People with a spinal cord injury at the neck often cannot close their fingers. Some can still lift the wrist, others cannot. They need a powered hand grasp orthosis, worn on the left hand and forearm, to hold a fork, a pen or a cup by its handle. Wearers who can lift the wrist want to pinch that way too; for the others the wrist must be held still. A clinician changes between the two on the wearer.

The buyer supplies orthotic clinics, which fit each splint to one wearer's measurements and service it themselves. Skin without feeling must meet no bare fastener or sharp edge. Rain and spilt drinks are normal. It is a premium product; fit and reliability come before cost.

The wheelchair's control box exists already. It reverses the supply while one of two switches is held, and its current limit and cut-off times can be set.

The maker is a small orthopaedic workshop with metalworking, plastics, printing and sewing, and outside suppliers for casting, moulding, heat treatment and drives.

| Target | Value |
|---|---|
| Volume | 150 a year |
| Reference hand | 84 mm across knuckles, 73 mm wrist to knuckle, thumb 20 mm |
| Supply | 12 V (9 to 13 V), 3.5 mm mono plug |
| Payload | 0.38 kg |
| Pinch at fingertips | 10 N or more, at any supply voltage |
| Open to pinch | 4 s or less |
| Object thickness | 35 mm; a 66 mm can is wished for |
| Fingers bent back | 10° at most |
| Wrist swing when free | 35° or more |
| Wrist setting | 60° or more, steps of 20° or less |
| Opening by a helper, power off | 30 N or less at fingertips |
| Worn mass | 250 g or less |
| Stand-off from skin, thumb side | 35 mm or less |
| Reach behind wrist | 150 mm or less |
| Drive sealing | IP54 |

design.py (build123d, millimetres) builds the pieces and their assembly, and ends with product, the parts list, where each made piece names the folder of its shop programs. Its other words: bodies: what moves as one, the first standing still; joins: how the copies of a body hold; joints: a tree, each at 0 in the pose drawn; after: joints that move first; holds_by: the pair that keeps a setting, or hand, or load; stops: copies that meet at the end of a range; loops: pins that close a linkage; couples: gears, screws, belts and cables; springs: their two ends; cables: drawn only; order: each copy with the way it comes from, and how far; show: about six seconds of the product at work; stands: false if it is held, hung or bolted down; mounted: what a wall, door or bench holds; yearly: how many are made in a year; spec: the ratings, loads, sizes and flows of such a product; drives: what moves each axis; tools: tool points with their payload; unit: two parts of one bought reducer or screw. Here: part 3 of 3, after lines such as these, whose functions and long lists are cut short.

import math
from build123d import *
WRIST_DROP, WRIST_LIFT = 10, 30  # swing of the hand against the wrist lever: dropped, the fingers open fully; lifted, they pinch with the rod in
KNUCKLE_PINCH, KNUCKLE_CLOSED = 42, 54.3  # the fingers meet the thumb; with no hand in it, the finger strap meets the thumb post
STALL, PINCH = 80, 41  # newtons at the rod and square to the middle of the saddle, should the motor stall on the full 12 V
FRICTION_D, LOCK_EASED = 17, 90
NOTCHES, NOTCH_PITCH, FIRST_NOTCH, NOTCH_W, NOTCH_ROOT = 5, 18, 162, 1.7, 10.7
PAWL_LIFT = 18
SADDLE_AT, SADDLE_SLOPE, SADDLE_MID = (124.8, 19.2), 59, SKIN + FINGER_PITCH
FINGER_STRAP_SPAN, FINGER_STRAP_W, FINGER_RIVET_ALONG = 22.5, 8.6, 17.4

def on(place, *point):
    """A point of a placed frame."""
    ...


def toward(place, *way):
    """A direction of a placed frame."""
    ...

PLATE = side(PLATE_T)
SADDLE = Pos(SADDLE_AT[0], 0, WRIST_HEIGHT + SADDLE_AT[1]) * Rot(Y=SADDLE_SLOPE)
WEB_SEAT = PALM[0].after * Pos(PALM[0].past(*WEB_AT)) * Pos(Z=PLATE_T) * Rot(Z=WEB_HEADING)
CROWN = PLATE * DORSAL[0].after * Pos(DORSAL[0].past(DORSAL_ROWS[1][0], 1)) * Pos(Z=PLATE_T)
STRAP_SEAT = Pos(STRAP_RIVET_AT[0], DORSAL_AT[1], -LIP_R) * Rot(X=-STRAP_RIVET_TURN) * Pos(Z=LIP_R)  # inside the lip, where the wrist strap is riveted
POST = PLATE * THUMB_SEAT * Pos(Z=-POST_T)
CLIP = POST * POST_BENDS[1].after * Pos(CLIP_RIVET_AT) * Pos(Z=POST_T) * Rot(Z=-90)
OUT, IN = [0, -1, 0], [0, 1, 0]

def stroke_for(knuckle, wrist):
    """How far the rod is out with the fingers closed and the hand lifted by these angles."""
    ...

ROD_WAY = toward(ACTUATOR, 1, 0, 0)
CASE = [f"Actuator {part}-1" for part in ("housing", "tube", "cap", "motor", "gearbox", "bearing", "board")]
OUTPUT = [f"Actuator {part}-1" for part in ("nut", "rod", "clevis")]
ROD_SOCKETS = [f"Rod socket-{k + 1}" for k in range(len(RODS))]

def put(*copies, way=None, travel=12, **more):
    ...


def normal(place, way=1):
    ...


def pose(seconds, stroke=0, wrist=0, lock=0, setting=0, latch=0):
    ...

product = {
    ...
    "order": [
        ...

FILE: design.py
        {"group": "rods", "steps": [put("Finger saddle-1"), put("Inner rod-1", way=normal(SADDLE, -1)), put("Index rod-1", "Middle rod-1", way=normal(SADDLE))]},
        {"group": "fingers", "steps": [
            put("Finger lever-1"), put("Front eye post-1", way=OUT), put("Lever pin-2", way=OUT), put("Finger band-1", way=OUT),
            put(*ROD_SOCKETS, way=[0, 0, 1]), put("@rods", way=[1, 0, 0], travel=20), put("Lever pin-1", way=OUT),
            put("Finger strap-1", in_place="threaded"), put("Finger strap washer-1", way=normal(SADDLE)), put("Finger strap rivet-1", way=normal(SADDLE)),
            put("Saddle pad-1", way=normal(SADDLE, -1), travel=5), put("Pen spring-1", in_place="opened")]},
        {"group": "thumb", "steps": [put("Thumb post-1"), put("Thumb clip-1", way=toward(POST, 1, 0, 0), travel=25), put("Clip rivet-1", way=normal(CLIP))]},
        {"group": "hand", "steps": [
            put("Hand plate-1"), put("Wrist bush-1", "Pivot bush-1", way=OUT), put("@thumb", way=toward(POST, 1, 0, 0), travel=25), put("Thumb rivet-1", "Thumb rivet-2", way=normal(POST)),
            put("Web support-1", way=toward(PLATE * WEB_SEAT, 0, -1, 0), travel=30), put("Web rivet-1", "Web rivet-2", way=normal(PLATE * WEB_SEAT, -1), travel=5),
            put("Wrist tape-1", way=normal(CROWN)), put("Wrist strap-1", in_place="wound"), put("Wrist strap rivet-1", way=normal(PLATE * STRAP_SEAT, -1), travel=8), put("@pull 1", way=normal(CROWN)),
            put("@fingers", way=OUT, travel=40), put("Thrust washer-1", way=IN), put("Knuckle nut-1", way=IN), put("Pivot screw-2", way=OUT)]},
        put("Friction washer-1", way=OUT), put("@hand", way=OUT, travel=110), put("Friction washer-2", way=OUT),
        {"group": "wrist lever", "steps": [put("Wrist lever-1"), put("Rear eye post-1", "Stop pin-1", way=OUT)]},
        put("@wrist lever", way=OUT), put("Slip washer-1", way=OUT), put("Pivot screw-1", way=OUT),
        {"group": "actuator", "steps": [put(*CASE, *OUTPUT, "Actuator screw-1"), put("Motor sleeve-1", way=ROD_WAY, travel=85)]},
        put("@actuator", way=OUT, travel=25), put("Shim-1", "Eye shim-1", way=OUT), put("Eye nut-1", "Eye lock nut-1", way=OUT), put("Eye nut-2", way=OUT),
        put("Forearm pad-1", way=[0, 1, -1], travel=10), put("Dorsal pad-1", way=[0, 1, -1], travel=8), put("Palm pad-1", way=[0, -1, 1], travel=5), put("Thumb pad-1", way=normal(POST, -1), travel=5),
        put("Wrist pad-1", "Spot pad-1", way=IN, travel=5), put("Strap pad-1", way=normal(PLATE * STRAP_SEAT, -1), travel=5),
    ],
    # The hand is let down onto its drop stop and locked there before the motor runs
    "show": [pose(0.2, lock=LOCK_EASED), pose(0.6, lock=LOCK_EASED, wrist=WRIST_LIFT - 3), pose(0.6, lock=LOCK_EASED, wrist=-WRIST_DROP), pose(0.2, wrist=-WRIST_DROP),
             pose(2.7, stroke=round(stroke_for(KNUCKLE_PINCH, -WRIST_DROP), 1), wrist=-WRIST_DROP), pose(2.7, wrist=-WRIST_DROP),
             pose(0.2, lock=LOCK_EASED, wrist=-WRIST_DROP), pose(0.2, lock=LOCK_EASED, wrist=-WRIST_DROP, latch=PAWL_LIFT),
             pose(0.4, lock=LOCK_EASED, wrist=-WRIST_DROP, latch=PAWL_LIFT, setting=NOTCH_PITCH), pose(0.2, lock=LOCK_EASED, wrist=-WRIST_DROP, setting=NOTCH_PITCH),
             pose(0.2, wrist=-WRIST_DROP, setting=NOTCH_PITCH)],
    "stands": False,
    "mounted": ["Forearm piece-1"],  # strapped to the wearer's arm
    "spec": {"grams": 180,  # the worn mass is an estimate
             "volts": 12,
             # The two halves of one pinch at a stall; the thumb's is taken straight down, which bends its post more
             "loads": [{"on": "Finger saddle-1", "newtons": PINCH, "way": normal(SADDLE), "at": on(SADDLE, FINGER_RIVET_ALONG, SADDLE_MID)},
                       {"on": "Thumb post-1", "newtons": PINCH, "way": [0, 0, -1], "at": CLIP.position}]},
}
